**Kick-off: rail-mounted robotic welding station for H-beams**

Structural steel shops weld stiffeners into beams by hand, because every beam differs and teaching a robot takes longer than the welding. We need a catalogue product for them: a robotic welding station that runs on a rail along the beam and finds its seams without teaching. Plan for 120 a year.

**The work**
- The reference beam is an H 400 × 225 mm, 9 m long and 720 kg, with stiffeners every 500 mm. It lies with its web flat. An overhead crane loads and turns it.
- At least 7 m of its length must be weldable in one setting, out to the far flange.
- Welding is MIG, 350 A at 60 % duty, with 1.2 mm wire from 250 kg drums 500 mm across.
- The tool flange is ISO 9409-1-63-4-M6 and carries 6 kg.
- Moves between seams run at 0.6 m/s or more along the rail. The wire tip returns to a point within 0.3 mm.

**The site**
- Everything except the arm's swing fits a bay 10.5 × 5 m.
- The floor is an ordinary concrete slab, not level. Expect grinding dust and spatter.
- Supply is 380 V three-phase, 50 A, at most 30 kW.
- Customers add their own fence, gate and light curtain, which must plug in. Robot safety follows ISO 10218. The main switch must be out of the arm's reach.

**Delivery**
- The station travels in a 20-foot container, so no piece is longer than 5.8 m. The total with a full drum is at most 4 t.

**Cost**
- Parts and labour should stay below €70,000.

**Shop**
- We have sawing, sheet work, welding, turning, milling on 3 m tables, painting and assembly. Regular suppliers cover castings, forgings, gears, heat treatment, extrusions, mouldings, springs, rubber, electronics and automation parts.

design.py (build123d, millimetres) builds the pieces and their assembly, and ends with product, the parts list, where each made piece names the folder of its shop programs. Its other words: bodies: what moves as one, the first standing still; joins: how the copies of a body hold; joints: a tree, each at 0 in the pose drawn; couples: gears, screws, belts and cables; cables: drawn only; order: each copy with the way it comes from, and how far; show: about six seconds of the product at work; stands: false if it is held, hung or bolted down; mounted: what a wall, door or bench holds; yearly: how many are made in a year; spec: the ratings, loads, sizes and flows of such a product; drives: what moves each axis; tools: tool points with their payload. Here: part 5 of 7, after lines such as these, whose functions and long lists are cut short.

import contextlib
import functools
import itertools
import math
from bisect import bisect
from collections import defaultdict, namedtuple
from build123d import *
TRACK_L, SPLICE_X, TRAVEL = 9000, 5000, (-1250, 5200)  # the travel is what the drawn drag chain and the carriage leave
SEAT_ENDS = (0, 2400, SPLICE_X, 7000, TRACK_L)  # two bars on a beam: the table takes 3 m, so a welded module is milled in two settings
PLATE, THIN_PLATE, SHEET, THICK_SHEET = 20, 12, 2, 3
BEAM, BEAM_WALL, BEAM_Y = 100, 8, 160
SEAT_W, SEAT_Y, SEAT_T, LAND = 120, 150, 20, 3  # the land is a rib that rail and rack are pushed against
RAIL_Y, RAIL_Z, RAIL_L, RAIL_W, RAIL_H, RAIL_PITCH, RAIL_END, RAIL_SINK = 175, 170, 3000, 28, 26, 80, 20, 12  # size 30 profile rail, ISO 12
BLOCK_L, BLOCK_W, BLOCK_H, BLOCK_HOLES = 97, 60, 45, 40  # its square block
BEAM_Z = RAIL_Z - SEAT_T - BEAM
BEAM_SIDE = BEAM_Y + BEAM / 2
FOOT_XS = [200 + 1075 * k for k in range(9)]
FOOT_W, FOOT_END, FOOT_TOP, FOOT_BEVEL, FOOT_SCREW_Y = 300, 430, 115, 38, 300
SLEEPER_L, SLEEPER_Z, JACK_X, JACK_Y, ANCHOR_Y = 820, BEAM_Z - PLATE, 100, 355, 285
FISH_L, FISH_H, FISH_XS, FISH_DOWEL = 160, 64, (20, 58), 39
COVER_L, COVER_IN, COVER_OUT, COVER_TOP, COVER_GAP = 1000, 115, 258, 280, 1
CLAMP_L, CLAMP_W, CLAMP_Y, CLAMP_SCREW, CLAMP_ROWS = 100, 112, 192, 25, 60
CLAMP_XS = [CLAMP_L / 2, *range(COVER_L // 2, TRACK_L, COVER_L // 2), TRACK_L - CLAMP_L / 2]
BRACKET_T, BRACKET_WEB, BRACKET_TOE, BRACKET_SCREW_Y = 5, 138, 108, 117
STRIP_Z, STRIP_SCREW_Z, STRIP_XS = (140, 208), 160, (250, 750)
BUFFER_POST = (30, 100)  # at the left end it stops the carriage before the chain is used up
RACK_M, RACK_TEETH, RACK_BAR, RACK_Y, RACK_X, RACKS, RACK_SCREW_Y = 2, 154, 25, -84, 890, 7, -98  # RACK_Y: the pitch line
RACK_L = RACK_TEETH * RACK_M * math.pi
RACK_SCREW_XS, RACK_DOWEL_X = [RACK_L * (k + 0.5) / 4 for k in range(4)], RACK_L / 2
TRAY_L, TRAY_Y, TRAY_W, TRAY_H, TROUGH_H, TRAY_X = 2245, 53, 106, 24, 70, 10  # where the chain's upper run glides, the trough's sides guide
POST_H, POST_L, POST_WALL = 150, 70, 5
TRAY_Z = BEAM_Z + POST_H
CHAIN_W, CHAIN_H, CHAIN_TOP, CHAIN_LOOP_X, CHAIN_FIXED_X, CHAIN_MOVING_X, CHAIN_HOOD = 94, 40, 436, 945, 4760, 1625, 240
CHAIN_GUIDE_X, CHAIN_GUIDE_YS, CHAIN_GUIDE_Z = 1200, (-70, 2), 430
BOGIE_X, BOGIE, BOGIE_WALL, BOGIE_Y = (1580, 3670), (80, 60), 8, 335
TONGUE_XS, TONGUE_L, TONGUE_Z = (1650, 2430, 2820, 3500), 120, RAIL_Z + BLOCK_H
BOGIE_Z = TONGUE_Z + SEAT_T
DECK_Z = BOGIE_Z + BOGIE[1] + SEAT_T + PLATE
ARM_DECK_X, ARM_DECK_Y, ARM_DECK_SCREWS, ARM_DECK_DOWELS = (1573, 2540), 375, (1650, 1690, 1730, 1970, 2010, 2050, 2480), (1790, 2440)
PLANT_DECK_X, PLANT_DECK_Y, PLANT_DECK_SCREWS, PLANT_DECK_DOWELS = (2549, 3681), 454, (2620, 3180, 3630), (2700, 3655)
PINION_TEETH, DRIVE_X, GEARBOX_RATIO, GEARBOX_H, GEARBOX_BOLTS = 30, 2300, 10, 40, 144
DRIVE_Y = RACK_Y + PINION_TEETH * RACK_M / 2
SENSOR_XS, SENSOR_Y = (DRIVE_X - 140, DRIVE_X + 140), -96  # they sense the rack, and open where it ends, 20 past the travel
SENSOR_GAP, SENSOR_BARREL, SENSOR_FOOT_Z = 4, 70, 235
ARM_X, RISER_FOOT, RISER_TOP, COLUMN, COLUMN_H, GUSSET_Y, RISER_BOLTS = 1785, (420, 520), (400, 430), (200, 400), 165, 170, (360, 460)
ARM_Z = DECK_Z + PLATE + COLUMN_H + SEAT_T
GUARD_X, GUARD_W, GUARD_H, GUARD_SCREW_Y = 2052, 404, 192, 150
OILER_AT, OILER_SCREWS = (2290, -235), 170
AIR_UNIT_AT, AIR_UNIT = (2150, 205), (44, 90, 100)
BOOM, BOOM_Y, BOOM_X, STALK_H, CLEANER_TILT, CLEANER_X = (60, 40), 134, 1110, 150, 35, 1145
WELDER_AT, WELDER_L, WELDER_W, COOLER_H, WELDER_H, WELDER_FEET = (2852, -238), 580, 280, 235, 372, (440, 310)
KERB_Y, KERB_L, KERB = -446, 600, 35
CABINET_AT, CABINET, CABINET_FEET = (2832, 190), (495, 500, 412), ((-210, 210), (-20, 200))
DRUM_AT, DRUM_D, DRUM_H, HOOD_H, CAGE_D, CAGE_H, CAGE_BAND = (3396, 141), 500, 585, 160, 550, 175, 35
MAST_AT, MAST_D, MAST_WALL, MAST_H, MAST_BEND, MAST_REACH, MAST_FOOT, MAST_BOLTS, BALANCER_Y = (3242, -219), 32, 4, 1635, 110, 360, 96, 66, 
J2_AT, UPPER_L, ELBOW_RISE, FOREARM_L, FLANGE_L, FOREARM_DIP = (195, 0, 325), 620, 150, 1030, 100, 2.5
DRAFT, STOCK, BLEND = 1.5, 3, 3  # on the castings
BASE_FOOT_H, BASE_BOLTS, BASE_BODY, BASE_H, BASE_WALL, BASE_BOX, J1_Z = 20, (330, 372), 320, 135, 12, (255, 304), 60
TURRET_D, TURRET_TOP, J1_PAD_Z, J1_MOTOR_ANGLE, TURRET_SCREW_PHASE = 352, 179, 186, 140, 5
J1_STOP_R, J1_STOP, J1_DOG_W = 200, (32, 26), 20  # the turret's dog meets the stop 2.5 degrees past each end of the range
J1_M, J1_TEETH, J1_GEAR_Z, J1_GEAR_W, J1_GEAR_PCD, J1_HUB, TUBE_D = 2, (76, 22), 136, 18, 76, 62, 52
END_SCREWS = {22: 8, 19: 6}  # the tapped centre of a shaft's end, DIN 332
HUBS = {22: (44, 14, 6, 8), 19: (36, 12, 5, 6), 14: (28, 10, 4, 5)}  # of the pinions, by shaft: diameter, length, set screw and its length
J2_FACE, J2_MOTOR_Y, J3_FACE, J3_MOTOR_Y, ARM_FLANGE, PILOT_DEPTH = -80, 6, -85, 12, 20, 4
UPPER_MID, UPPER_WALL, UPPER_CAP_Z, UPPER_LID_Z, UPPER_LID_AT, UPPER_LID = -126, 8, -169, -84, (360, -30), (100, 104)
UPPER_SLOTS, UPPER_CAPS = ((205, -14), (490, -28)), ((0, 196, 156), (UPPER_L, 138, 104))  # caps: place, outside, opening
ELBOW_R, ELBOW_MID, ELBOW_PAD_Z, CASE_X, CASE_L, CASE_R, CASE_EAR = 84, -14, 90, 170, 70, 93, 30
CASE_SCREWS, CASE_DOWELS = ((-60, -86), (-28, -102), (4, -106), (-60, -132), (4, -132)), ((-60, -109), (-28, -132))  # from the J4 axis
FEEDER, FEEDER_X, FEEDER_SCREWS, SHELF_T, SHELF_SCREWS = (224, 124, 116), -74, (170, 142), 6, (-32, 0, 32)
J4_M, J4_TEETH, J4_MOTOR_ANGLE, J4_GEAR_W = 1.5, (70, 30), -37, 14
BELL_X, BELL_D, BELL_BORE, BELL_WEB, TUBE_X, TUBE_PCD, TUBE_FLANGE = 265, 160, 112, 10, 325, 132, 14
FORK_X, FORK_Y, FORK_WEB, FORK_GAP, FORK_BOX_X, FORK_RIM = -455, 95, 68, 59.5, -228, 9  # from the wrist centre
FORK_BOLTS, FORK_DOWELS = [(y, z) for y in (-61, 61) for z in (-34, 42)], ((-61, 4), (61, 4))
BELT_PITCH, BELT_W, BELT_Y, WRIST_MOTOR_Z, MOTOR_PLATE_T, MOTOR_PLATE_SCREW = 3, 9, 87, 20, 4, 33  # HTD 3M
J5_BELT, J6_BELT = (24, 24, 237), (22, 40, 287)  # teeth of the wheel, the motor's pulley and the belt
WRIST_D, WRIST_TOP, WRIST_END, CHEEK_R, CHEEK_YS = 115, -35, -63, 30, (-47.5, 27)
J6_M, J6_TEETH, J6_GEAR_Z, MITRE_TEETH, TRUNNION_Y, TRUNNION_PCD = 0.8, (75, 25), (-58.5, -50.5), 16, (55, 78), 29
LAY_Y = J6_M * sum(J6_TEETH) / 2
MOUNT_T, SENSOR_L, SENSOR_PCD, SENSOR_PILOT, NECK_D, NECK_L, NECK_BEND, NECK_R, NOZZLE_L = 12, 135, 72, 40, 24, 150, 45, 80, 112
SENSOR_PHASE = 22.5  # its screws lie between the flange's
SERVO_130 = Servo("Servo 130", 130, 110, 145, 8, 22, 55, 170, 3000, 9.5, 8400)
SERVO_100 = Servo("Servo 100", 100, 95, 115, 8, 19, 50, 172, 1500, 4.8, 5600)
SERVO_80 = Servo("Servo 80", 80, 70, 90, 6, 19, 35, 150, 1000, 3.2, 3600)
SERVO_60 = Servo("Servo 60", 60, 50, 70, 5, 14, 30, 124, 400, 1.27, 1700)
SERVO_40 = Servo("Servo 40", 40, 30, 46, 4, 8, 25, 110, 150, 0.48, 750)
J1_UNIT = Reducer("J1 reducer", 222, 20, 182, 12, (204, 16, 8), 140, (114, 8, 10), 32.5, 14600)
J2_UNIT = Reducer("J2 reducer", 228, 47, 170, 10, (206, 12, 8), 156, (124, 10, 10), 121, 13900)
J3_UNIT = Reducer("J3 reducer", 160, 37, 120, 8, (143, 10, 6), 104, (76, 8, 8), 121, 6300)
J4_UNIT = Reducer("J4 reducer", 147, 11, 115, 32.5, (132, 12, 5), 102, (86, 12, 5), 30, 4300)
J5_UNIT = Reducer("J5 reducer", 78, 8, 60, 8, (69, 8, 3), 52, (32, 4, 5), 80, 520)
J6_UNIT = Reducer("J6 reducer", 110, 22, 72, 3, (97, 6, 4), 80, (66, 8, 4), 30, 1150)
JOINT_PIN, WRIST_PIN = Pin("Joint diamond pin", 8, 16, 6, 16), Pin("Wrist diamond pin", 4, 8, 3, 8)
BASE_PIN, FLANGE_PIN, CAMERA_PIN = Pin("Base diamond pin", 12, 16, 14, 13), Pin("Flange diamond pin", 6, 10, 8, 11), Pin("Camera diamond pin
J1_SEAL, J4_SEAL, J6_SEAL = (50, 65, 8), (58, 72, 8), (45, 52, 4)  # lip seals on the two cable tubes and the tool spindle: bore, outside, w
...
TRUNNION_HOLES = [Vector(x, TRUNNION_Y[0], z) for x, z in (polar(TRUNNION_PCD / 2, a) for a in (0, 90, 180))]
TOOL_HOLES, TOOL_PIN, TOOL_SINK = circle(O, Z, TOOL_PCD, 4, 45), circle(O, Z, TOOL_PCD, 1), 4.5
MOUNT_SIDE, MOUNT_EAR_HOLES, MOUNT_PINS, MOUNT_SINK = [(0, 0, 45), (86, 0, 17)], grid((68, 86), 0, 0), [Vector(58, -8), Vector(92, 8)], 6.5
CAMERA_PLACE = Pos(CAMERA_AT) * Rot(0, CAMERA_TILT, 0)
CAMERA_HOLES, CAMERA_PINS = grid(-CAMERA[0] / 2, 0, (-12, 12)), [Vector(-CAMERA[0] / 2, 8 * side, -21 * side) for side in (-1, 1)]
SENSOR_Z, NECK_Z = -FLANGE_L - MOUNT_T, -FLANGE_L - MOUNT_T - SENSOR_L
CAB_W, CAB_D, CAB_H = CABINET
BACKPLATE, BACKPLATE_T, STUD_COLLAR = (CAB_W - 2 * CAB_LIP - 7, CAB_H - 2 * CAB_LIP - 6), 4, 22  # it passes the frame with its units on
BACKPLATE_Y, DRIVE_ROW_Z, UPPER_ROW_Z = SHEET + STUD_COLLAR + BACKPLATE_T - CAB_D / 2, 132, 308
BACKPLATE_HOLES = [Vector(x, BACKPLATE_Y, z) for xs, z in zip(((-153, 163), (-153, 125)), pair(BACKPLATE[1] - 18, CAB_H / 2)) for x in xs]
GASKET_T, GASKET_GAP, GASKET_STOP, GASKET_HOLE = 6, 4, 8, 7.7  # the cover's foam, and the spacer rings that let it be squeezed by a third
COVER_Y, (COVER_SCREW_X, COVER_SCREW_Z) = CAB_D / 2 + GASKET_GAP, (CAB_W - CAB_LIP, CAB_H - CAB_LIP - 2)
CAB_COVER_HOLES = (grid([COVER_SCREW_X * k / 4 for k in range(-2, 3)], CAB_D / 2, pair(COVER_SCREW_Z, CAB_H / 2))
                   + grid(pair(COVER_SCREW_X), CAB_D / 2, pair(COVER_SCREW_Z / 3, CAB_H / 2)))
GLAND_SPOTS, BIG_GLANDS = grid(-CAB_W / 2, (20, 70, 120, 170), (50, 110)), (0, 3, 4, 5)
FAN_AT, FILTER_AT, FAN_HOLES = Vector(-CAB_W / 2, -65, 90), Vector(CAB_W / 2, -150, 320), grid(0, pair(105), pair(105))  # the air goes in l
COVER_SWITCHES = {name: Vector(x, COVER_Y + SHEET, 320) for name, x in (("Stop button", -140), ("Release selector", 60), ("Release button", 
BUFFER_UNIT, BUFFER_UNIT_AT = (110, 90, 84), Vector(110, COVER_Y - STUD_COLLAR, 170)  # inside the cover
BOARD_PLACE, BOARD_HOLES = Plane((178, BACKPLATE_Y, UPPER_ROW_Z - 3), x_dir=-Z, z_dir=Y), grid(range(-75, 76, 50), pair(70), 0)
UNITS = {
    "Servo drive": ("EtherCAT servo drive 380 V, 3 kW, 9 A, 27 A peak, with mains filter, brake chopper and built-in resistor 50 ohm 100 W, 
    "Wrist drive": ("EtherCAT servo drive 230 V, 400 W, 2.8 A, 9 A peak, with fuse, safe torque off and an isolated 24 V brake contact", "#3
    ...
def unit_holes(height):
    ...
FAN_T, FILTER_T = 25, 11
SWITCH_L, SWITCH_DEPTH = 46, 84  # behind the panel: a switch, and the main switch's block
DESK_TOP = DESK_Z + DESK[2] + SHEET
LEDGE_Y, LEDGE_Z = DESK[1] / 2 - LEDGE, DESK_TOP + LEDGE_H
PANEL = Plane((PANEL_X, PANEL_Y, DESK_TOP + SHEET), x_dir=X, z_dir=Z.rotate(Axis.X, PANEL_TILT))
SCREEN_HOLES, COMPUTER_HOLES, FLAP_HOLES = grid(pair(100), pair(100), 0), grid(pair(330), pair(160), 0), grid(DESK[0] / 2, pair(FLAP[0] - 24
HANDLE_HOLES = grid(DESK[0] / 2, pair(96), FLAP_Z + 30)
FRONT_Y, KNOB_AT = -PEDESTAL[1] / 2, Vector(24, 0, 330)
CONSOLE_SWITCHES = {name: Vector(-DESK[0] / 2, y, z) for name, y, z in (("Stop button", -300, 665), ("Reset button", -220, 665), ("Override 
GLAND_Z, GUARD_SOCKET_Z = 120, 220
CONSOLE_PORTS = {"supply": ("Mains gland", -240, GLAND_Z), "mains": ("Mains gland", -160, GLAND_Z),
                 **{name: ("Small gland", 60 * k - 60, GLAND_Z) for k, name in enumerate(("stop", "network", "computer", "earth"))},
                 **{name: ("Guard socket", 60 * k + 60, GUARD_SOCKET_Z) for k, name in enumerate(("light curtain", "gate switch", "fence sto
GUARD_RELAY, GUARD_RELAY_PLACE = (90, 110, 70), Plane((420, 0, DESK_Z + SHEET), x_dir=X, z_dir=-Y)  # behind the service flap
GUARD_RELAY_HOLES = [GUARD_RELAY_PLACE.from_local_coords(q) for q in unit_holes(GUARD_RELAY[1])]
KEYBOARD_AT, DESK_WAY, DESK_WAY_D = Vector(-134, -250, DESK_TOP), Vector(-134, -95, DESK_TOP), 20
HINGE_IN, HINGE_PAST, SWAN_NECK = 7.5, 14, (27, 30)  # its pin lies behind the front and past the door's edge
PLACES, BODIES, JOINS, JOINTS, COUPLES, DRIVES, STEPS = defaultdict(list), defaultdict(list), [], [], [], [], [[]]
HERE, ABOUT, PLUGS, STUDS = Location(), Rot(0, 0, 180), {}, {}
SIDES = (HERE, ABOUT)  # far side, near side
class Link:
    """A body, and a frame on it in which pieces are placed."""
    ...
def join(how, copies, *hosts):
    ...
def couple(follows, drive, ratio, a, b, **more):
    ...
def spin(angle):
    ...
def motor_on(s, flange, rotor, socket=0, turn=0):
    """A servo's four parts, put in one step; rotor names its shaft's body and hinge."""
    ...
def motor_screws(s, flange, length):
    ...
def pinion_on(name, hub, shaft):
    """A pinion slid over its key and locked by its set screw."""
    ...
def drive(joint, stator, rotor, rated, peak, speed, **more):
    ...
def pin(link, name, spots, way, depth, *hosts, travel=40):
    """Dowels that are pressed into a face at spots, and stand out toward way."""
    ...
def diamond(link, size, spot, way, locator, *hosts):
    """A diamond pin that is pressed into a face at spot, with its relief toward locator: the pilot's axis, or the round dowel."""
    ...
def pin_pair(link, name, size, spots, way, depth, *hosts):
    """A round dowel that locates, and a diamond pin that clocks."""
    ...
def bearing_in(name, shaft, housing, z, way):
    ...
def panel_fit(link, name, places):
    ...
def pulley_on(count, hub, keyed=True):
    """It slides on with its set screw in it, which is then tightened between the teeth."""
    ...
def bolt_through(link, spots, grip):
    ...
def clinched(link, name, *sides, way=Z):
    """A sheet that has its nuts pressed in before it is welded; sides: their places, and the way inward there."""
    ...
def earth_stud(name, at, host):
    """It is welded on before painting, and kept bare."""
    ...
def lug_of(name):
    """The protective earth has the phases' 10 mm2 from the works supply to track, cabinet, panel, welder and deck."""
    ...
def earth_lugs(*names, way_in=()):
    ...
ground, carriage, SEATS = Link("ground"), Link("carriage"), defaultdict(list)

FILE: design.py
for size, start, end in (("Long", 0, SPLICE_X), ("Short", SPLICE_X, TRACK_L)):
    feet = [x for x in FOOT_XS if start < x < end]
    with ground.group(f"{size.lower()} module"):
        beams = ground.put(f"{size} beam", *[Pos(start, y, BEAM_Z + BEAM / 2) * Rot(turn, 0, 0) for y, turn in ((-BEAM_Y, 0), (BEAM_Y, 180))])
        sleepers = join("weld", ground.put("Sleeper", *grid(feet, 0, SLEEPER_Z), way=-Z), beams)
        for kind, host in zip(("rack", "rail"), beams):
            for x, second in zip(SEAT_ENDS[SEAT_ENDS.index(start):], ("", " B")):
                SEATS[kind].append(join("weld", ground.put(f"{size} {kind} seat{second}", (x, 0, RAIL_Z)), [host]))
        posts = ground.put("Tray post", *grid(feet, 0, BEAM_Z))
        for post, host in zip(posts, sleepers):
            join("weld", [post], [host])
        if start:
            earth_stud("track", ground * facing((SPLICE_X + 200, BEAM_SIDE, BEAM_Z + BEAM / 2), Y) * ABOUT, beams[1:])
        for y, way in ((0, -Y), (POST_L, Y)):
            for plug, post in zip(ground.put("Post plug", *[facing(q, way) for q in grid(feet, y, BEAM_Z + POST_H / 2)], way=way, travel=14), posts):
                join("press", [plug], [post])
        ground.screw(16, 60, [q + X * x for x in feet for q in grid(pair(2 * JACK_X), pair(2 * JACK_Y), PLATE + 60)], kind="Jack screw")
    ground.screw(12, 45, grid(feet, pair(2 * JACK_Y), BEAM_Z))
for side in SIDES:
    fish = ground * Pos(SPLICE_X, 0, 0) * side * facing((0, BEAM_SIDE, BEAM_Z + BEAM / 2), Y)
    plate = fish.put("Fishplate")
    fish.screw(8, 20, grid(fish_xs(), 0, THIN_PLATE))
    pin(fish, "Dowel", grid(pair(2 * FISH_DOWEL), 0, THIN_PLATE), Z, 20, plate)  # reamed with the beams, once the modules are in line
earth_lugs("track")
for x in range(0, TRACK_L, RAIL_L):
    ground.put("Guide rail", *grid(x, pair(2 * RAIL_Y), RAIL_Z))
ground.screw(8, 25, grid(rail_xs(), pair(2 * RAIL_Y), RAIL_Z + RAIL_H - RAIL_SINK))
RACK_COPIES = [ground.put("Rack", (x, RACK_Y, RAIL_Z)) for x in rack_starts()]
ground.screw(6, 30, grid([x + d for x in rack_starts() for d in RACK_SCREW_XS], RACK_SCREW_Y, RAIL_Z + RACK_BAR - 7))
# Each rack is set to the one before with a tooth gauge and screwed down; only then is the seat drilled and reamed for its one dowel, through the hole in its soft back
for bar, start, end in zip(SEATS["rack"], SEAT_ENDS, SEAT_ENDS[1:]):
    pin(ground, "Joint dowel", grid([x + RACK_DOWEL_X for x in rack_starts() if start < x + RACK_DOWEL_X < end], RACK_SCREW_Y, RAIL_Z), Z, 12, bar)
carriage.put("Guide block", *grid(TONGUE_XS, pair(2 * RAIL_Y), RAIL_Z), way=-X, travel=TONGUE_XS[-1] + BLOCK_L)
JOINTS.append({"name": "track", "type": "slide", "on": "ground", "moves": "carriage", "at": [ARM_X, 0, RAIL_Z], "axis": [1, 0, 0], "range": list(TRAVEL)})

COVER_XS = range(COVER_L // 2, TRACK_L, COVER_L)
for side, out in zip(SIDES, (1, -1)):
    ground.put("Guard strip", *[Pos(x, 0, 0) * side for x in COVER_XS], way=Y * out)
    ground.button(5, 10, grid([x + d for x in range(0, TRACK_L, COVER_L) for d in STRIP_XS], out * (BEAM_SIDE + SHEET), STRIP_SCREW_Z), Y * out)
    ground.put("Foot cover", *[Pos(x, 0, 0) * side for x in FOOT_XS], way=Y * out)
    for way in (-1, 1):
        ground.button(5, 10, grid([x + way * FOOT_W / 2 for x in FOOT_XS], out * FOOT_SCREW_Y, SLEEPER_Z + PLATE / 2), X * way)
    with carriage.group(f"{'far' if out > 0 else 'near'} bogie"):
        tube = carriage.put("Bogie tube", (0, out * BOGIE_Y, BOGIE_Z + BOGIE[1] / 2))
        SEATS["deck"].append(join("weld", carriage.put("Bogie seat", (0, out * BOGIE_Y, DECK_Z - PLATE)), tube))
        join("weld", carriage.put("Tongue", *[Pos(x, 0, TONGUE_Z) * side for x in TONGUE_XS], way=-Z), tube)
        for x, way in zip(BOGIE_X, (-X, X)):
            join("press", carriage.put("Bogie plug", facing((x, out * BOGIE_Y, BOGIE_Z + BOGIE[1] / 2), way), way=way, travel=20), tube)
    block_screws = [q + X * x for x in TONGUE_XS for q in grid(pair(BLOCK_HOLES), pair(BLOCK_HOLES, out * RAIL_Y), BOGIE_Z)]
    carriage.put("Washer M8", *block_screws, travel=10)
    carriage.screw(8, 30, shifted(block_screws, Z * WASHER_T))
    clamp_screws = [x + d for x in CLAMP_XS for d in pair(2 * CLAMP_SCREW)]
    ground.put("Cover bracket", *[Pos(x, 0, 0) * side for x in CLAMP_XS])
    ground.screw(6, 16, grid(clamp_screws, out * BRACKET_SCREW_Y, RAIL_Z + LAND + BRACKET_T))
    ground.put("Guide cover", *[Pos(x, 0, 0) * side for x in COVER_XS[1:-1]])
    for name, x in zip(("Left end cover", "Right end cover")[::out], (COVER_XS[0], COVER_XS[-1])):
        ground.put(name, Pos(x, 0, 0) * side)
    ground.put("Cover clamp", *grid([x for x in CLAMP_XS if x % COVER_L], out * CLAMP_Y, COVER_TOP))
    ground.put("Half clamp", *grid([x + d for x in CLAMP_XS if not x % COVER_L for d in pair(2 * CLAMP_SCREW)], out * CLAMP_Y, COVER_TOP))
    ground.button(5, 10, grid(clamp_screws, [out * y for y in CLAMP_YS], COVER_TOP + SHEET))
for k, (name, end) in enumerate((("End plate", ground * ABOUT), ("Right end plate", ground * Pos(TRACK_L, 0, 0)))):
    with end.group(name.lower(), X):
        end.put(name, way=X)
        stops = shifted(BUFFER_HOLES, X * -THIN_PLATE)
        if not k:
            end.put("Buffer post", *[facing(q, -X) for q in stops], way=-X)
            end.screw(12, 30, BUFFER_HOLES, X)
            stops = shifted(stops, X * -BUFFER_POST[1])
        for spot in stops:
            buffer = end * facing(spot, -X)
            buffer.step(buffer.has("Buffer") + buffer.has("Buffer rod"), travel=20)
    end.screw(8, 25, END_HOLES, X)
for k, (name, strip) in enumerate((("Chain tray", None), ("Chain trough", None), ("Feed tray", "Glide strip"), ("Cable tray", "Tray lid"))):
    tray = ground * Pos(tray_middle(k), TRAY_Y, TRAY_Z) * SIDES[k // 2]
    with tray.group(name.lower()) if strip else contextlib.nullcontext():
        channel = tray.put(name)
        if strip:
            join("weld", ground.put(strip, (0, TRAY_Y, CHAIN_FLOOR + CHAIN_H)), channel)
        if name == "Feed tray":
            join("snap", ground.put("Tray grommet", facing(FEED_AT + Z * THICK_SHEET, -Z), way=-Z, travel=20), channel)
    tray.screw(5, 8, grid(tray_screw_xs(k), 0, THICK_SHEET), kind="Button screw", travel=60)
ground.step(ground.has("Chain lower run", Y * TRAY_Y) + ground.has("Chain hood", Y * TRAY_Y) + carriage.has("Chain upper run", Y * TRAY_Y))
bolt_through(ground, chain_holes(CHAIN_FIXED_X, TRAY_Y, CHAIN_FLOOR + CHAIN_LUG), CHAIN_LUG + THICK_SHEET)

# ---------------------------------------------------------------- carriage
top = carriage * (Z * DECK_Z)
drum, DECKS = top * Vector(DRUM_AT), {}
for name, xs, half, screw_xs in (("Arm", ARM_DECK_X, ARM_DECK_Y, ARM_DECK_SCREWS), ("Plant", PLANT_DECK_X, PLANT_DECK_Y, PLANT_DECK_SCREWS)):
    with top.group(f"{name.lower()} deck"):
        DECKS[name] = top.put(f"{name} deck")
        if name == "Arm":
            earth_stud("deck", top * Pos(2420, 300, 0) * spin(-45), DECKS[name])
            for x, side in zip(SENSOR_XS, SIDES):
                bracket = carriage * Pos(x, SENSOR_Y, SENSOR_FOOT_Z) * side
                join("weld", bracket.put("Sensor bracket", way=-Z), DECKS[name])
                tip = RAIL_Z + RACK_BAR + SENSOR_GAP - SENSOR_FOOT_Z
                bracket.put("Sensor nut", Z * BRACKET_T, way=-X, travel=60)
                bracket.put("Travel sensor", Z * tip, way=-Z, travel=SENSOR_BARREL + 20)
                bracket.put("Sensor nut", Z * -SENSOR_NUT_T, way=-Z, travel=60)
        else:
            staves = join("weld", drum.put("Cage stave", *[spin(90 * k) for k in range(4)]), DECKS[name])
            join("weld", drum.put("Cage hoop", Z * 20, Z * (CAGE_H - CAGE_BAND)), staves)
    if name == "Arm":
        top.path(X * 110, Z * 300)  # it slides in under the chain's end
    top.screw(10, 20, grid(screw_xs, pair(2 * BOGIE_Y), -DECK_SINK))
    for side in SIDES:
        skirt = top * Pos(sum(xs) / 2, 0, 0) * side * (Y * half)
        skirt.put(f"{name} skirt", way=Y, travel=100)
        skirt.button(6, 12, skirt_holes(xs), Y)
for bar, out in zip(SEATS["deck"], (1, -1)):  # reamed with the decks, once the carriage runs freely from end to end
    pin(top, "Joint dowel", grid(ARM_DECK_DOWELS + PLANT_DECK_DOWELS, out * BOGIE_Y, 0), Z, 32, bar)
earth_lugs("deck")

gearbox = top * Pos(DRIVE_X, DRIVE_Y, 0)
TRACK_FLANGE, pinion_shaft = gearbox * facing(Z * GEARBOX_H, -Z), (gearbox.of("track pinion") * spin(-90)).hinge("track pinion", carriage)
with gearbox.group("track gearbox"):
    gearbox_case, sun, carrier = gearbox.has("Track gearbox case"), gearbox.of("track rotor").has("Track gearbox input"), pinion_shaft.has("Track gearbox output")
    gearbox.step(gearbox_case + sun + carrier)
    hub = pinion_shaft * facing(Z * (PINION_Z + PINION_L), -Z)
    driver = join("press", hub.put("Track pinion", travel=50), carrier)
    hub.put("End washer", Z * PINION_L, travel=20)
    hub.screw(END_SCREWS[22], 20, [Z * (PINION_L + END_WASHER_T)])
gearbox.screw(10, 25, shifted(GEARBOX_HOLES, Z * 12))
_, stator, rotor = motor_on(SERVO_130, TRACK_FLANGE, "track rotor", socket=180)
motor_screws(SERVO_130, TRACK_FLANGE, 30)
gearbox.of("track rotor").screw(*HUBS[22][2:], [(key_size(22)[1] + HUBS[22][3], 0, COUPLING_Z)], X, "Set screw", 70)
join("press", gearbox.put("Key hole plug", facing((SERVO_130.frame / 2, 0, COUPLING_Z), X), way=X, travel=8), gearbox_case)
couple("track pinion", "track", -360 / (math.pi * RACK_M * PINION_TEETH), driver, RACK_COPIES[int((DRIVE_X - rack_starts()[0]) // RACK_L)])
couple("track rotor", "track pinion", -GEARBOX_RATIO, sun, carrier, unit=True)
drive("track", stator, rotor, 2800, 5600, 667)
oiler = top * Vector(OILER_AT)
oiler.step([oiler.has(f"Oiler {part}")[0] for part in ("tank", "pump", "lid")])
oiler.screw(6, 16, shifted(OILER_HOLES, Z * 4))
air_unit = top * Vector(AIR_UNIT_AT)
air_unit.put("Air unit")
air_unit.screw(6, 16, shifted(AIR_UNIT_HOLES, Z * 4))

riser, boom_z = top * (X * ARM_X), PLATE + BOOM[1] / 2
cleaner = top * Pos(CLEANER_X, BOOM_Y, PLATE + BOOM[1] + STALK_H) * Rot(0, -CLEANER_TILT, 0) * (Z * 8)
with riser.group("riser"):
    foot = riser.put("Riser foot")
    column = join("weld", riser.put("Riser column", Z * PLATE), foot)
    join("weld", riser.put("Riser gusset", *[side * Pos(COLUMN[0] / 2, y, PLATE) for side in SIDES for y in pair(2 * GUSSET_Y)]), foot, column)
    join("weld", carriage.put("Chain boom", (0, TRAY_Y, CHAIN_TOP - CHAIN_H)) + carriage.put("Chain guide", Z * CHAIN_GUIDE_Z), column)
    boom = join("weld", top.put("Cleaner boom", (0, BOOM_Y, boom_z)), foot, column)
    RISER_TOP_COPY = join("weld", carriage.put("Riser top", (ARM_X, 0, ARM_Z)), column)
    stalk = join("weld", top.put("Cleaner stalk", (CLEANER_X, BOOM_Y, PLATE + BOOM[1])), boom)
    join("weld", cleaner.put("Cleaner plate"), stalk)
    for way in (-X, X):
        ways = [facing(q + way * (COLUMN[0] / 2 - COLUMN_WALL), way) for q in grid(ARM_X, WAY_YS, WAY_Z)]
        join("snap", carriage.put("Riser grommet", *ways, way=way, travel=20), column)
top.path(X * 110, Z * 400)
top.screw(16, 40, shifted(RISER_HOLES, Z * PLATE))
join("press", top.put("Boom plug", facing((BOOM_X, BOOM_Y, boom_z), -X), way=-X, travel=20), boom)
bolt_through(carriage, chain_holes(CHAIN_MOVING_X, TRAY_Y, CHAIN_TOP - CHAIN_H + CHAIN_LUG), 2 * CHAIN_LUG)
carriage.path(Z * -28, Y * -130, X * -700)
top.put("Plug guard")
top.screw(6, 12, shifted(GUARD_HOLES, Z * THICK_SHEET))
top.put("Cable duct")
top.screw(6, 12, shifted(DUCT_HOLES, Z * SHEET))
cleaner.step([cleaner.has(f"Cleaner {part}")[0] for part in ("column", "cutter", "tray", "sprayer")])
cleaner.screw(8, 16, shifted(CLEANER_HOLES, Z * 8))

# ---------------------------------------------------------------- arm: base and J1
base = carriage * Pos(ARM_X, 0, ARM_Z) * ABOUT
turret = base.of("turret").hinge("J1", base, range=[-170, 170])
hub = (base.of("J1 input") * (Z * J1_Z) * spin(J1_MOTOR_ANGLE)).hinge("J1 input", turret)
pin_pair(base, "Base dowel", BASE_PIN, BASE_DOWELS, Z, 16, RISER_TOP_COPY)
with base.group("arm foot"):  # both rings of the reducer's screws go in from below
    casting = base.put("Base")
    join("press", base.put("Tube seal", Z * J1_Z, travel=30), casting)
    diamond(base, JOINT_PIN, *output_pin(J1_UNIT, Z * J1_Z), Z, O, casting)
    base.step(base.has("Stop bush", J1_STOP_AT) + base.has("Stop sleeve", J1_STOP_AT), travel=30)
    base.screw(16, 40, [J1_STOP_AT + Z * J1_STOP[1]])
    with turret.group("turret"):
        carrier, centre = base.has("J1 reducer carrier", Z * J1_Z), hub.has("J1 reducer input")
        races, parts = turret.has("J1 reducer bearing", *grid(0, 0, (J1_Z + 20, J1_Z + 50))), [turret.has(f"J1 reducer {part}", Z * J1_Z)[0] for part in ("case", "seal", "O-ring")]
        base.step(carrier + centre + races + parts + base.has("J1 carrier O-ring", Z * J1_Z))
        gear = hub.put("J1 gear", Z * (J1_GEAR_Z - J1_Z))
        hub.screw(5, 30, circle(Z * (J1_GEAR_Z - J1_Z + J1_GEAR_W), Z, J1_GEAR_PCD, 6))
        diamond(turret, JOINT_PIN, *TURRET_PIN, Z, O, parts[:1])
        TURRET_COPY = turret.put("Turret")
        turret.screw(J1_UNIT.case[2], 35, shifted(TURRET_SCREWS, Z * -J1_UNIT.width), -Z)
    base.screw(J1_UNIT.output[2], 35, output_holes(J1_UNIT, Z * (J1_Z - J1_FLOOR)), -Z)
    join("press", turret.put("J1 cable tube", Z * J1_PAD_Z), TURRET_COPY)  # its seat centres it before its nose meets the lip, which is watched from below
base.screw(16, 40, shifted(BASE_HOLES, Z * BASE_FOOT_H))
sockets = base * SOCKET_PANEL
with sockets.group("socket plate", travel=60):
    plate = sockets.put("Socket plate")
    earth_stud("arm", sockets * facing(BASE_STUD_AT, -Z) * ABOUT, plate)
    for port in PORTS.values():
        panel_fit(sockets, port.fitting, [port.at + Z * THICK_SHEET])
    earth_lugs("arm")
    holder = join("glue", sockets.has("Battery holder", X * BASE_CELL_X), plate)
    sockets.step(holder + sockets.has("Encoder battery", X * BASE_CELL_X), -Z, 30)
sockets.screw(5, 12, shifted(PANEL_HOLES, Z * THICK_SHEET))

turret.button(6, 10, J1_GREASE)
turret.button(6, 10, J2_GREASE, Y)
J1_FLANGE = turret * facing(J1_MOTOR_AT, -Z)
with turret.group("J1 motor", travel=80):
    shaft, stator, rotor = motor_on(SERVO_100, J1_FLANGE, "J1 rotor", turn=J1_FLANGE.toward(turret) + 180 / J1_TEETH[1])
    driver = pinion_on("J1 pinion", shaft * (Z * (SERVO_100.reach - J1_GEAR_W - 4)), SERVO_100.shaft)
motor_screws(SERVO_100, J1_FLANGE, 25)
couple("J1 input", "J1", -J1_UNIT.ratio, centre, carrier, unit=True)
couple("J1 rotor", "J1 input", J1_TEETH[0] / J1_TEETH[1], driver, gear)
drive("J1", stator, rotor, 430, 1200, 190)
with turret.group("harness bracket"):
    bracket = turret.put("Harness bracket", Z * J1_PAD_Z)
    join("snap", turret.put("Grommet", HARNESS_EYE + Z * J1_PAD_Z, travel=20), bracket)
turret.screw(6, 16, shifted(HARNESS_HOLES, Z * BRACKET_T))

# ---------------------------------------------------------------- arm: J2 and J3
upper = (turret.of("upper arm") * Plane(J2_AT, x_dir=Z, z_dir=Y)).hinge("J2", turret, range=[-100, 157])
elbow = (turret.of("elbow") * (Vector(J2_AT) + Z * UPPER_L) * Rot(0, FOREARM_DIP, 0)).hinge("J3", upper, Y, range=[-90 - FOREARM_DIP, 80 - FOREARM_DIP])


def cycloidal_on(u, case, output, length):
    """The reducer without its input gear, which comes with the motor."""
    carrier, races = output.has(f"{u.name} output"), case.has(f"{u.name} bearing", Z * -17.1, Z * (11 - SEAL_GAP - u.width - u.spigot))
    case.step(case.has(f"{u.name} case") + carrier + races + case.has(f"{u.name} seal") + case.has(f"{u.name} O-ring"), travel=60)
    case.screw(u.case[2], length, case_holes(u, Z * -(SEAL_GAP + u.case[2] + 1)))
    return case, carrier


def close_joint(k, name, s, flange, unit, sign, length, ratings, socket):
    (x, face, u), (_, outside, opening), (case, carrier) = UPPER_JOINTS[k], UPPER_CAPS[k], unit
    upper.screw(u.output[2], 35, output_holes(u, Vector(x, 0, face - ARM_FLANGE), -Z), -Z)
    cap = upper * facing((x, 0, UPPER_CAP_Z), -Z)
    cap.put(("Shoulder cap", "Elbow cap")[k], travel=30)
    cap.button(5, 12, cap_holes(outside, opening, Z * THICK_SHEET))
    with flange.group(f"{name} motor", -Z, 100):
        shaft, stator, rotor = motor_on(s, flange, f"{name} rotor", socket)
        sun = case.of(shaft.body).put(f"{u.name} input", travel=60)
        shaft.screw(END_SCREWS[s.shaft], 20, [Z * (s.reach + GEAR_WEB)], travel=70)
    motor_screws(s, flange, length)
    couple(f"{name} rotor", name, sign * u.ratio, sun, carrier, unit=True)
    drive(name, stator, rotor, *ratings)


J2_FLANGE, J3_FLANGE = turret * Vector(J2_AT) * facing(Y * J2_MOTOR_Y, -Y), elbow * facing(Y * J3_MOTOR_Y, -Y)
unit = cycloidal_on(J2_UNIT, turret * Vector(J2_AT) * facing(Y * J2_FACE, -Y), upper * facing(Z * J2_FACE, -Z), 55)
with upper.group("upper arm", -Z, 60):
    casting = upper.put("Upper arm")
    for x, face, u in UPPER_JOINTS:  # pressed in on the bench, so that no force passes the reducers' bearings
        diamond(upper * facing((x, 0, face), -Z), JOINT_PIN, *output_pin(u), -Z, O, casting)
    join("snap", upper.put("Harness grommet", *[(x, y, SLOT_Z) for x, y in UPPER_SLOTS], travel=20), casting)
close_joint(0, "J2", SERVO_130, J2_FLANGE, unit, -1, 25, (920, 2400, 190), 90)
lid = upper * Pos(*UPPER_LID_AT, UPPER_LID_Z)
lid.put("Harness lid", travel=30)
lid.button(5, 12, shifted(LID_HOLES, Z * THICK_SHEET))
with elbow.group("elbow", Y, 60):
    ELBOW_COPY = elbow.put("Elbow")
    elbow.button(6, 10, J3_GREASE, Y)
    unit = cycloidal_on(J3_UNIT, elbow * facing(Y * J3_FACE, -Y), upper * facing((UPPER_L, 0, J3_FACE), -Z), 45)
close_joint(1, "J3", SERVO_80, J3_FLANGE, unit, 1, 20, (310, 800, 190), 180)

# ---------------------------------------------------------------- arm: J4
case = elbow * Plane((CASE_X, 0, ELBOW_RISE), x_dir=Y, z_dir=X)
forearm = (elbow.of("forearm") * Pos(FOREARM_L, 0, ELBOW_RISE)).hinge("J4", elbow, X, range=[-155, 155])
hub = (case.of("J4 input") * (Z * CASE_L) * spin(J4_MOTOR_ANGLE)).hinge("J4 input", elbow)
J4_FLANGE, bell = case * J4_MOTOR_AT, case.of("forearm") * (Z * (CASE_L + J4_OUT))
pin_pair(case, "Dowel", FLANGE_PIN, [Vector(q) for q in CASE_DOWELS], Z, 10, ELBOW_COPY)
with case.group("gear case", travel=30):
    casting = case.put("Gear case")
    with case.group("J4 reducer", travel=80):
        wave, flexspline = hub.has("J4 reducer input"), bell.has("J4 reducer output", Z * -J4_OUT)
        case.step(case.has("J4 reducer housing", Z * CASE_L) + case.has("J4 reducer O-ring", Z * CASE_L) + wave + flexspline)
        gear = hub.put("J4 gear", Z * J4_IN, way=-Z, travel=30)
        hub.screw(4, 20, circle(Z * (J4_IN + 2 - J4_GEAR_W), -Z, J4_IN_PCD, 6), -Z)
    case.screw(5, 20, case_holes(J4_UNIT, Z * (CASE_L + J4_UNIT.width)))
    join("press", case.put("J4 cable tube", way=-Z, travel=120), casting)
    case.button(6, 10, GREASE_HOLES, -Z)
    with case.group("J4 motor", -Z, 50):
        shaft, stator, rotor = motor_on(SERVO_60, J4_FLANGE, "J4 rotor", -90, J4_FLANGE.toward(case) + 180 / J4_TEETH[1])
        driver = pinion_on("J4 pinion", shaft * (Z * 17), SERVO_60.shaft)
    motor_screws(SERVO_60, J4_FLANGE, 16)
case.screw(10, 50, [Vector(*q, CASE_EAR) for q in CASE_SCREWS])
couple("J4 input", "J4", -J4_UNIT.ratio, wave, flexspline, unit=True)
couple("J4 rotor", "J4 input", -J4_TEETH[0] / J4_TEETH[1], driver, gear)
drive("J4", stator, rotor, 54, 100, 400)
shelf = elbow * (Z * ELBOW_PAD_Z)
shelf.put("Feeder shelf")
elbow.screw(6, 16, shifted(SHELF_HOLES, Z * SHELF_T))
feeder = shelf * (Z * SHELF_T)
feeder.step(feeder.has("Feeder case") + feeder.has("Feeder lid"))
feeder.screw(6, 10, feeder_holes(4))
with bell.group("forearm bell", travel=50):  # its pin is pressed in on the bench, so that no force passes the reducer's bearing
    casting = bell.put("Forearm bell")
    diamond(bell, WRIST_PIN, *output_pin(J4_UNIT), -Z, O, casting)
bell.screw(5, 20, output_holes(J4_UNIT, Z * BELL_WEB))
join("press", bell.put("Forearm seal", facing(Z * (BELL_WEB - J4_SEAL[2]), -Z), travel=70), casting)  # in view, over the nose of the centred tube

tube = forearm * (X * (TUBE_X - FOREARM_L))
tube.put("Forearm tube", way=X, travel=30)
for k, aside in enumerate((Y, Z, -Y, -Z)):
    tube.screw(6, 25, tube_holes(X * TUBE_FLANGE, X)[2 * k:2 * k + 2], X)
    tube.path(X * 30, aside * 40)
with forearm.group("fork", X, 30):
    FORK_COPY = forearm.put("Fork")
    pin_pair(forearm, "Dowel", FLANGE_PIN, [Vector(FORK_X, *q) for q in FORK_DOWELS], -X, 10, FORK_COPY)
    for out in (-Y, Y):
        join("press", forearm.put("Fork plug", *[facing(q + out * (FORK_WEB + STOCK), out) for q in FORK_HOLDS], way=out, travel=30), FORK_COPY)
forearm.screw(6, 25, [Vector(FORK_X - TUBE_FLANGE, *q) for q in FORK_BOLTS], -X)

# ---------------------------------------------------------------- arm: J5 and J6
wrist = (forearm.of("wrist") * Rot(0, -FOREARM_DIP, 0)).hinge("J5", forearm, Y, range=[-90 - 134 + FOREARM_DIP, -90 + 137 + FOREARM_DIP])
tool = wrist.of("tool").hinge("J6", wrist, range=[-220, 220])
J6_HUB = wrist.of("J6 input").hinge("J6 input", wrist)
lay = (wrist.of("lay shaft") * (Y * LAY_Y)).hinge("lay shaft", wrist)
cross = (wrist.of("cross shaft") * facing(O, Y) * spin(CROSS_TURN)).hinge("cross shaft", wrist)
J5_WHEEL = (forearm.of("J5 input") * belt_plane(*WRIST_MOTORS[0]) * spin(belt_phases(J5_BELT)[0])).hinge("J5 input", forearm)
face = facing(Y * -WRIST_D / 2, Y)
with wrist.group("wrist", X, 100):
    body = wrist.put("Wrist body")
    join("press", wrist.put("Spindle seal", facing(Z * ROOM_Z, -Z), way=-Z, travel=30), body)
    with lay.group("lay shaft", -Z, 80):
        LAY_SHAFT = lay.put("Lay shaft")
        join("press", bearing_in("Bearing 696", lay, wrist, LAY_RACE_ZS[0], Z)[0], LAY_SHAFT)
        lay.of("wrist").put("Bearing sleeve", travel=70)
        join("press", bearing_in("Bearing 696", lay, wrist, LAY_RACE_ZS[1], Z)[0], LAY_SHAFT)
    wrist.screw(3, 8, [(0, LAY_Y + SLEEVE_D / 2 + 8, SLEEVE_SCREW_Z)], Y, "Set screw", 12)
    lay.put("Mitre spacer")
    lay.path(Z * 12.5, Y * 40)
    LAY_MITRE = join("press", lay.put("Mitre gear"), LAY_SHAFT)
    lay.path(Z * 9.5, Y * 40)
    with wrist.group("J6 reducer", -Z, 50):
        J6_WAVE, J6_FLEXSPLINE = J6_HUB.has("J6 reducer input"), tool.has("J6 reducer output")
        wrist.step(wrist.has("J6 reducer housing") + J6_WAVE + J6_FLEXSPLINE)
        J6_GEAR = join("press", J6_HUB.put("J6 gear", travel=20), J6_WAVE)
    wrist.screw(J6_UNIT.case[2], 25, case_holes(J6_UNIT, Z * (WRIST_END - J6_UNIT.width + J6_SINK), -Z), -Z, travel=40)
    with tool.group("tool spindle", -Z, 70):  # its pin is pressed in on the bench, so that no force passes the reducer's bearing
        SPINDLE = tool.put("Tool spindle", way=-Z)
        diamond(tool, WRIST_PIN, *output_pin(J6_UNIT, Z * J6_FACE, -Z, J6_PHASE), Z, O, SPINDLE)
    tool.screw(J6_UNIT.output[2], 16, output_holes(J6_UNIT, Z * (TOOL_SINK - FLANGE_L), -Z, J6_PHASE), -Z, travel=30)
    join("press", wrist.put("Cable bush", Z * WRIST_TOP, travel=100), body)  # after the seal's lip has been looked at through its hole
    wrist.put("Lead clip", CLIP_AT, travel=100)
    wrist.screw(4, 12, [CLIP_AT + Z * 6])
diamond(wrist * face, WRIST_PIN, *output_pin(J5_UNIT, phase=J5_PHASE), -Z, O, body)  # pressed through the prong's bore, against an anvil between the cheeks
wave, flexspline = J5_WHEEL.has("J5 reducer input", facing(Z * (WRIST_D / 2 - BELT_Y), -Z)), wrist.has("J5 reducer output", face)
forearm.step(forearm.has("J5 reducer housing", face) + wave + flexspline, -Y, 60)
(forearm * face).screw(3, 16, case_holes(J5_UNIT, Z * (J5_SEAT - J5_UNIT.width), -Z), -Z)
for spot in output_holes(J5_UNIT, Y * CHEEK_YS[0], Y, J5_PHASE):  # they go in sideways between the cheeks
    wrist.screw(J5_UNIT.output[2], 16, [spot], Y)
    wrist.path(Y * 24, X * 80)
join("press", wrist.put("Key hole plug", *[facing(q, -Y) for q in output_holes(J5_UNIT, Y * CHEEK_YS[1], Y, J5_PHASE)], way=-Y, travel=8), body)
trunnion = wrist * facing(O, Y)
with trunnion.group("trunnion", travel=60):
    pivot = trunnion.put("Trunnion")
    join("press", bearing_in("Bearing 40", trunnion, forearm, FORK_WEB - 7, Z)[0], pivot)
    join("snap", trunnion.put("Snap ring", Z * FORK_WEB, travel=20), pivot)
    with cross.group("cross shaft", -Z, 50):
        CROSS_SHAFT = cross.put("Cross shaft")
        join("press", bearing_in("Bearing 688", cross, wrist, CROSS_RACE_YS[0], Z)[0], CROSS_SHAFT)
        mitre = join("press", cross.put("Mitre gear", facing(Z * LAY_Y, -Z), way=-Z, travel=30), CROSS_SHAFT)
    join("press", bearing_in("Bearing 688", cross, wrist, CROSS_RACE_YS[1], Z)[0], CROSS_SHAFT)
wrist.screw(4, 30, shifted(TRUNNION_HOLES, Y * (TRUNNION_Y[1] - 4.5 - TRUNNION_Y[0])), Y)
WHEELS = pulley_on(J5_BELT[0], J5_WHEEL), pulley_on(J6_BELT[0], cross * (Z * BELT_Y), keyed=False)
couple("J5 input", "J5", J5_UNIT.ratio, wave, flexspline, unit=True)
couple("J6 input", "J6", -J6_UNIT.ratio, J6_WAVE, J6_FLEXSPLINE, unit=True)
couple("lay shaft", "J6 input", -J6_TEETH[0] / J6_TEETH[1], LAY_SHAFT, J6_GEAR)
couple("cross shaft", "lay shaft", 1, mitre, LAY_MITRE)
for name, belt, (x, side), wheel, driven, ratings, more in (("J5", J5_BELT, WRIST_MOTORS[0], WHEELS[0], "J5 input", (22, 43, 400), {}),
                                                             ("J6", J6_BELT, WRIST_MOTORS[1], WHEELS[1], "cross shaft", (14, 27, 700), {"with": "J5"})):
    flange, run = forearm * facing((x, side * FORK_WEB, WRIST_MOTOR_Z), Y * side), forearm * belt_plane(x, side)
    with flange.group(f"{name} motor", travel=130):
        flange.put("Motor plate")
        shaft, stator, rotor = motor_on(SERVO_40, flange, f"{name} rotor", 90 - 90 * side, flange.toward(run) + 180 + belt_phases(belt)[1])
        flange.screw(4, 8, servo_holes(SERVO_40, Z * -servo_flange(SERVO_40)), -Z)
        small = pulley_on(belt[1], shaft * (Z * (BELT_Y - FORK_WEB)))
    flange.screw(4, 12, grid(pair(2 * MOTOR_PLATE_SCREW), 0, MOTOR_PLATE_T))
    loop = run.has(f"{name} belt")
    STEPS[-1].append({"put": loop, "in_place": "wound"})
    couple(f"{name} rotor", driven, None, small, wheel, belt=loop[0])
    drive(name, stator, rotor, *ratings, **more)
for side in (-1, 1):
    forearm.put("Belt cover", Y * side * (FORK_Y + THICK_SHEET / 2), way=Y * side, travel=30)
    forearm.button(4, 10, shifted(COVER_SCREWS, Y * side * (FORK_Y + THICK_SHEET)), Y * side)

with tool.group("torch mount", -Z, 30):  # its dowel is pressed through it on the bench, and clocks it to the flange and the torch to it
    MOUNT_COPY = tool.put("Torch mount", Z * -FLANGE_L, way=-Z)
    pin(tool, "Tool dowel", shifted(TOOL_PIN, Z * SENSOR_Z), -Z, MOUNT_T + 6, MOUNT_COPY)
tool.screw(6, 16, shifted(TOOL_HOLES, Z * (SENSOR_Z + MOUNT_SINK)), -Z, travel=80)
tool.step(tool.has("Shock sensor", Z * SENSOR_Z) + tool.has("Torch neck") + tool.has("Torch nozzle"), -Z, 30)
tool.screw(5, 16, circle(Z * (SENSOR_Z - 6), -Z, SENSOR_PCD, 4, SENSOR_PHASE), -Z, travel=160)
camera = tool * CAMERA_PLACE
with tool.group("camera", -Z, 30):
    bracket = tool.put("Camera arm")
    pin_pair(tool, "Small dowel", CAMERA_PIN, shifted(MOUNT_PINS, Z * SENSOR_Z), Z, 8, bracket)
    pin_pair(camera, "Small dowel", CAMERA_PIN, CAMERA_PINS, X, 8, bracket)
    camera.step(camera.has("Camera") + camera.has("Camera window"), X, 30)
    camera.screw(5, 30, shifted(CAMERA_HOLES, X * -22), -X)
tool.screw(5, 25, shifted(MOUNT_EAR_HOLES, Z * (2 - FLANGE_L)))

# ---------------------------------------------------------------- welding plant
cabinet = top * Vector(CABINET_AT)
with cabinet.group("cabinet"):
    tub = clinched(cabinet, "Cabinet tub", (shifted(FAN_HOLES, FAN_AT + X * SHEET), X), (shifted(FAN_HOLES, FILTER_AT - X * SHEET), -X))
    for name, y, turn in (("mains", 20, 180), ("to panel", 60, 180), ("to welder", 100, 180), ("to deck", 150, 180), ("to cover", 200, 20)):
        earth_stud(name, cabinet * Pos(-140, y, SHEET) * spin(turn), tub)
    hood = join("weld", cabinet.put("Cabinet hood", way=-Y, travel=600), tub)
    join("weld", cabinet.put("Panel stud", *[facing(q - Y * (BACKPLATE_T + STUD_COLLAR), Y) for q in BACKPLATE_HOLES], way=Y, travel=600), hood)
    join("weld", clinched(cabinet, "Cabinet frame", (shifted(CAB_COVER_HOLES, Y * -SHEET), -Y), way=Y), tub, hood)
    for k, spot in enumerate(GLAND_SPOTS):
        panel_fit(cabinet, "Mains gland" if k in BIG_GLANDS else "Panel gland", [facing(spot, -X)])
    for name, wall, depth, length in (("Cabinet fan", cabinet * FAN_AT, FAN_T, 30), ("Outlet filter", cabinet * FILTER_AT * ABOUT, FILTER_T, 16)):
        wall.put(name, way=-X, travel=40)
        wall.screw(4, length, shifted(FAN_HOLES, X * -depth), -X)
cabinet.screw(8, 16, shifted(CABINET_HOLES, Z * SHEET))
board = cabinet * BOARD_PLACE
with cabinet.group("control panel", Y, 600):
    cabinet.put("Backplate", way=Y)
    board.put("Board spacer", *BOARD_HOLES, travel=20)
    board.put("Brake board", Z * STANDOFF_H, travel=20)
    board.screw(3, 6, shifted(BOARD_HOLES, Z * (STANDOFF_H + BOARD_T)))
    for name, (_, _, _, (_, height, _), spots) in UNITS.items():
        cabinet.put(name, *[(x, BACKPLATE_Y, z) for x, z in spots], way=Y, travel=200)
        cabinet.screw(4, 8, [q + Vector(x, BACKPLATE_Y + 3, z) for x, z in spots for q in unit_holes(height)], Y)
cabinet.put("Lock nut M6", *[facing(q, Y) for q in BACKPLATE_HOLES], way=Y, travel=600)  # the bare studs earth the plate
earth_lugs("mains", "to panel", "to welder", "to deck", "to cover")
cell = cabinet * facing((60, 150, SHEET), -Z)
cell.step(join("glue", cell.has("Battery holder"), tub) + cell.has("Encoder battery"), -Z, 30)
cell.path(Z * -40, Y * -300)
buffer_unit = cabinet * BUFFER_UNIT_AT * ABOUT
with cabinet.group("cabinet cover", Y, 150):
    cover = cabinet.put("Cabinet cover")
    earth_stud("cover", cabinet * facing((0, COVER_Y, CAB_H / 2), -Y) * spin(-90), cover)
    join("weld", buffer_unit.put("Panel stud", *[facing(q - Y * STUD_COLLAR, Y) for q in unit_holes(BUFFER_UNIT[1])], way=Y, travel=50), cover)
    gasket = join("glue", cabinet.put("Cabinet gasket", way=-Y, travel=50), cover)
    join("press", cabinet.put("Cover spacer", *[facing(q, Y) for q in CAB_COVER_HOLES], way=-Y, travel=20), gasket)
    earth_lugs("cover")
    for name, spot in COVER_SWITCHES.items():
        panel_fit(cabinet, name, [facing(spot, Y)])
    buffer_unit.put("Release supply", way=Y, travel=50)
    buffer_unit.put("Lock nut M6", *[facing(q + Y * 3, Y) for q in unit_holes(BUFFER_UNIT[1])], way=Y, travel=120)
cabinet.button(4, 12, shifted(CAB_COVER_HOLES, Y * (GASKET_GAP + SHEET)), Y)
cooler = top * Vector(WELDER_AT)
welder = cooler * (Z * COOLER_H)
cooler.step(cooler.has("Cooler frame") + cooler.has("Cooler case") + [welder.has(f"Welder {part}")[0] for part in ("frame", "case", "top")], travel=700)
cooler.screw(8, 20, shifted(COOLER_HOLES, Z * 5))
kerb = top * Pos(WELDER_AT[0], KERB_Y, 0)
kerb.put("Kerb")
kerb.screw(8, 16, shifted(KERB_HOLES, Z * 4))
wire = join("rests", drum.put("Wire drum"), DECKS["Plant"])
join("rests", drum.put("Drum hood", Z * DRUM_H), wire)
mast = top * Vector(MAST_AT)
with mast.group("mast"):
    foot = mast.put("Mast foot")
    pole = join("weld", mast.put("Mast"), foot)
mast.screw(8, 25, shifted(MAST_HOLES, Z * THIN_PLATE))
join("clamp", mast.put("Balancer", (0, BALANCER_Y, MAST_H), way=Y, travel=200), pole)
join("press", mast.put("Mast plug", facing((0, MAST_REACH, MAST_H), Y), way=Y, travel=20), pole)

# ---------------------------------------------------------------- trestles and workpiece
TRESTLE_FEET, bearers = [], []
for k, x in enumerate(TRESTLE_XS):
    trestle = ground * Pos(x, TRESTLE_Y, 0)
    TRESTLE_FEET += trestle.put("Trestle flange")
    web = join("weld", trestle.put("Trestle web"), TRESTLE_FEET[-1:])
    bearers += join("weld", trestle.put("Trestle flange", Z * (TRESTLE_H - THIN_PLATE)), web)
    join("weld", trestle.put("Trestle end", *[side * Pos(0, TRESTLE_L / 2, 0) for side in SIDES], travel=500), TRESTLE_FEET[-1:], web, bearers[-1:])
workpiece = join("rests", ground.put("Workpiece", (WORK_X, WORK_Y, TRESTLE_H)), bearers)
work_clamp = ground * Pos(TRESTLE_XS[2] - 250, WORK_Y + WORK_W / 2, TRESTLE_H)
join("clamp", work_clamp.put("Work clamp", way=-Z, travel=40), workpiece)

# ---------------------------------------------------------------- console
console = ground * Vector(CONSOLE_AT)
PLINTH_COPIES = console.put("Plinth half") + console.put("Plinth half", ABOUT)
join("weld", PLINTH_COPIES[:1], PLINTH_COPIES[1:])
FLOOR_Z, DOORS = PLINTH[2] + SHEET, {}
floor = join("weld", clinched(console, "Pedestal floor", (shifted(COMPUTER_HOLES, Z * PLINTH[2]), -Z)), PLINTH_COPIES)
for name, port in (("supply", "supply"), ("to chain", "mains"), ("console", "computer"), ("to track", "earth")):
    earth_stud(name, console * Pos(CONSOLE_PORTS[port][1], 180, FLOOR_Z) * spin(90), floor)
front = join("weld", console.put("Pedestal front", travel=500), floor)
for name, way in (("Left", -1), ("Right", 1)):
    door = console.of(f"{name.lower()} door")
    pins = [Pos(way * (DOOR_W + HINGE_PAST), FRONT_Y + HINGE_IN, z) * Rot(0, 90 + 90 * way, 0) for z in HINGE_ZS]
    moving, fixed = door.has("Hinge door leaf", *pins), console.has("Hinge pin leaf", *pins)
    (door * pins[0]).hinge(door.body, console, -Z, range=[0, 90], holds_by=[moving[0], fixed[0]])
    console.step(moving + fixed, Y, 60)
    DOORS[name] = door, door.put(f"{name} door", way=-Y, travel=50)
    join("weld", fixed, front), join("weld", moving, DOORS[name][1])
    earth_stud(door.body, door * facing((way * (DOOR_W - 70), FRONT_Y, sum(DOOR_Z) / 2), Y) * spin(90), DOORS[name][1])
    earth_stud(f"to {door.body}", console * Pos(way * (DOOR_W - 20), FRONT_Y + 120, FLOOR_Z) * spin(-90), floor)
back = join("weld", console.put("Pedestal back", ABOUT, travel=500), floor)
sides = join("weld", console.put("Pedestal side", *SIDES, travel=500), front, back, floor)
tub = join("weld", clinched(console, "Desk tub", (shifted(GUARD_RELAY_HOLES, Z * -SHEET), -Z)), front, back, sides)
cheeks = [join("weld", copy, tub) for copy in (console.put("Left cheek", way=-X), clinched(console, "Right cheek", (shifted(FLAP_HOLES, X * -SHEET), -X), way=X))]
desk = join("weld", console.put("Desk top"), tub, *cheeks)
for way, outer in zip((-1, 1), cheeks):
    inner = join("weld", console.put("Inner cheek", X * way * (DESK[0] / 2 - CHEEK_W + SHEET / 2)), desk)
    join("weld", console.put("Cheek trim", X * way * (DESK[0] - CHEEK_W) / 2), inner, outer)
    join("weld", console.put("Cheek frame", SIDES[way < 0], way=X * way, travel=30), outer)
trim = console * Pos(0, LEDGE_Y + LEDGE / 2, LEDGE_Z + 10)
rail = join("weld", trim.put("Ledge trim"), desk)
with console.group("screen stand"):
    stand = join("weld", console.put("Screen stand"), desk)
    join("weld", console.put("Stand side", *grid(pair(PANEL_W - SHEET, PANEL_X), 0, 0), way=-Z), stand, desk)
for way in (-X, X):
    join("press", trim.put("Trim plug", facing(way * LEDGE_TRIM_L / 2, way), way=way, travel=20), rail)
earth_lugs("supply", "to chain", "console", "to track", way_in=(Z * (FLAP_Z - FLOOR_Z), X * DESK[0]))
earth_lugs("left door", "to left door", "right door", "to right door")
for fitting, x, z in CONSOLE_PORTS.values():
    panel_fit(console, fitting, [facing((x, -FRONT_Y, z), Y)])
    console.path(Y * FRONT_Y, Z * (FLAP_Z - z), X * DESK[0])
for name, spot in CONSOLE_SWITCHES.items():
    way_in = X * 60, Vector(0, -spot.Y, FLAP_Z - spot.Z), X * (DESK[0] + 40)
    panel_fit(console, name, [facing(spot, -X)])
    console.path(*way_in)
console.put("Main switch block", facing(CONSOLE_SWITCHES["Main switch"], -X))
console.path(*way_in)
door = DOORS["Right"][0]
door.put("Door knob", facing(KNOB_AT + Y * (FRONT_Y - SHEET), -Y), way=-Y, travel=30)
door.screw(4, 10, [KNOB_AT + Y * FRONT_Y], Y)
console.put("Computer", Z * FLOOR_Z)
way_in = Z * (FLAP_Z - FLOOR_Z - 48), X * DESK[0]
console.path(*way_in)
console.screw(4, 8, shifted(COMPUTER_HOLES, Z * (FLOOR_Z + 3)))
console.path(*way_in)
guard_relay = console * GUARD_RELAY_PLACE
guard_relay.put("Guard relay")
console.path(Z * 45, X * 200)
console.screw(4, 8, shifted(GUARD_RELAY_HOLES, Z * 3))
console.path(Z * 45, X * 200)
screen = console * PANEL * (Y * PANEL_L / 2)
screen.step(screen.has("Monitor") + screen.has("Monitor screen"), travel=30)
screen.screw(4, 8, shifted(SCREEN_HOLES, Z * -SHEET), -Z)
join("snap", console.put("Desk grommet", DESK_WAY - Z * SHEET, travel=20), desk)
join("rests", console.put("Keyboard", KEYBOARD_AT) + console.put("Mouse", (216, -243, DESK_TOP)), desk)
with console.group("service flap", X, 30):
    console.put("Service flap")
    console.put("Flap handle", (DESK[0] / 2 + SHEET, 0, FLAP_Z + 30), way=X, travel=30)
    console.screw(4, 10, HANDLE_HOLES, -X)
console.button(4, 6, shifted(FLAP_HOLES, X * SHEET), X)

# ================================================================ cables and hoses, all
CABLES = []
RUBBER, SERVO_LEAD, SIGNAL_LEAD, EARTH_LEAD, HOSE = "black rubber", "#2f3033 rubber", "#4a4d52 rubber", "#6b8f2a rubber", "#2b3d6b rubber"


def cable(d, finish, *stops):
    """Each stop is a link, a point on it and the way that the cable runs there."""
    CABLES.append({"d": d, "finish": finish, "through": [[link.body, link.point(p), link.way(Vector(way).normalized())] for link, p, way in stops]})


def back(stops):
    return [(link, p, -Vector(way)) for link, p, way in stops[::-1]]


def beside(stops, u, v):
    """The way of a lead that is tied into a bundle, u and v off its middle."""
    side, last, out = Z, X * math.copysign(1, stops[0][0].way(stops[0][2])[0]), []
    for link, p, way in stops:
        way = Vector(link.way(Vector(way).normalized()))
        side, last = side - (way + last) * (side.dot(way) / (1 + last.dot(way))), way
        out.append((Link(link.body), Vector(link.point(p)) + side * u + way.cross(side) * v, way))
    return out


def gland(k, off=O):
    """Outward through one of the cabinet's glands."""
    return [(cabinet, GLAND_SPOTS[k] + off + X * 16, -X), (cabinet, GLAND_SPOTS[k] + off - X * 38, -X)]


def terminal(name, k=0, upper_block=False, x=0, z=0):
    _, _, _, (_, height, depth), spots = UNITS[name]
    return Vector(spots[k][0] + x, BACKPLATE_Y + depth + 8, spots[k][1] + height * (0.3 if upper_block else -0.3) + z)


def on_board(x, y):
    return BOARD_PLACE.from_local_coords((x, y, STANDOFF_H + 14))


def jumper(d, a, b):
    """A lead in the cabinet, from one terminal's face to another's."""
    along = Vector(b.X - a.X, 0, b.Z - a.Z)
    rise = min(along.length / 2, 10 * d)
    cable(d, SIGNAL_LEAD, (cabinet, a, Y), (cabinet, Vector((a.X + b.X) / 2, max(a.Y, b.Y) + rise, (a.Z + b.Z) / 2), along), (cabinet, b, -Y))


def from_terminal(at, k, off=O):
    return [(cabinet, at, Y), *[(cabinet, Vector(at.X, -30, at.Z), Y)] * (at.Y < -60), *[(cabinet, GLAND_SPOTS[k] + off + Vector(95, -20, 65), (-0.5, 0.3, -1))] * (at.X < -100), *gland(k, off)]


def through_riser(k):
    """From behind the plug guard to a lane of the chain's moving end."""
    return [*[(carriage, (x, WAY_YS[k], WAY_Z), -X) for x in (GUARD_X + 20, ARM_X - COLUMN[0] / 2 - 3)], (carriage, (CHAIN_MOVING_X, CHAIN_LANES[k], WAY_Z), -X)]


def to_floor(k, side, dx, z):
    """From a lane of the chain's fixed end, under its hood, down through the tray and out under a beam."""
    y, high = CHAIN_LANES[k], CHAIN_FLOOR + CHAIN_H / 2
    return [(ground, (CHAIN_FIXED_X, y, high), X), (ground, (FEED_X - FEED_BEND, y, high), X), (ground, (FEED_X, y, high - FEED_BEND), -Z),
            *[(ground, (FEED_X, y, z + FEED_BEND), -Z)] * (side > 0), (ground, (FEED_X + dx, y + side * 110, z), Y * side), (ground, (FEED_X + dx, side * 300, z), Y * side)]


def into_console(port, z):
    """Off the floor and in through a gland."""
    x = CONSOLE_PORTS[port][1]
    return [(console, (x, 560, z), -Y), (console, (x, 350, GLAND_Z), -Y), (console, (x, 290, GLAND_Z), -Y)]


def along_the_floor(port, y, z):
    x = CONSOLE_AT[0] + CONSOLE_PORTS[port][1]
    return [(ground, (FEED_X - 170, y, z), -X), (ground, (x + 190, y, z), -X), (ground, (x, y - 175, z), -Y), *into_console(port, z)]


def to_guard_relay(x, y):
    """Down on to one of its two terminal blocks."""
    spot = Vector(x, GUARD_RELAY[2] + 8, -y)
    return [(guard_relay, spot + Vector(-70, 60 + x / 2, 0), X), (guard_relay, spot, -Y)]


def behind_cover(name, x=0):
    return cabinet, COVER_SWITCHES[name] + Vector(x, -SWITCH_L, 0), -Y


def plug(name):
    """Into a plug on the arm's base."""
    return sockets, PORTS[name].at + Z * (THICK_SHEET + PORTS[name].height), -Z


def lug(name):
    return STUDS[name], LUG_ENDS[lug_of(name)], X


FEED_BEND, FEED_X = 62, FEED_AT.X + 14
DRIVE_SPOTS = [("Servo drive", k) for k in range(4)] + [("Wrist drive", k) for k in range(3)]  # track, J1 to J6
MOTOR_LEADS = [12, 10, 10, *(ARM_LEADS[name] for name in ("J3", "J4", "J5", "J6"))]
SWITCH_IN, SWITCH_OUT = (CONSOLE_SWITCHES["Main switch"] + Vector(SWITCH_DEPTH, 0, z) for z in pair(40))
SMALL_WAYS = {"air": (-1, -6.5), "gas": (-1, 6.5), "network": (6, 0), "stop": (-7, 0)}  # their places in the third lane
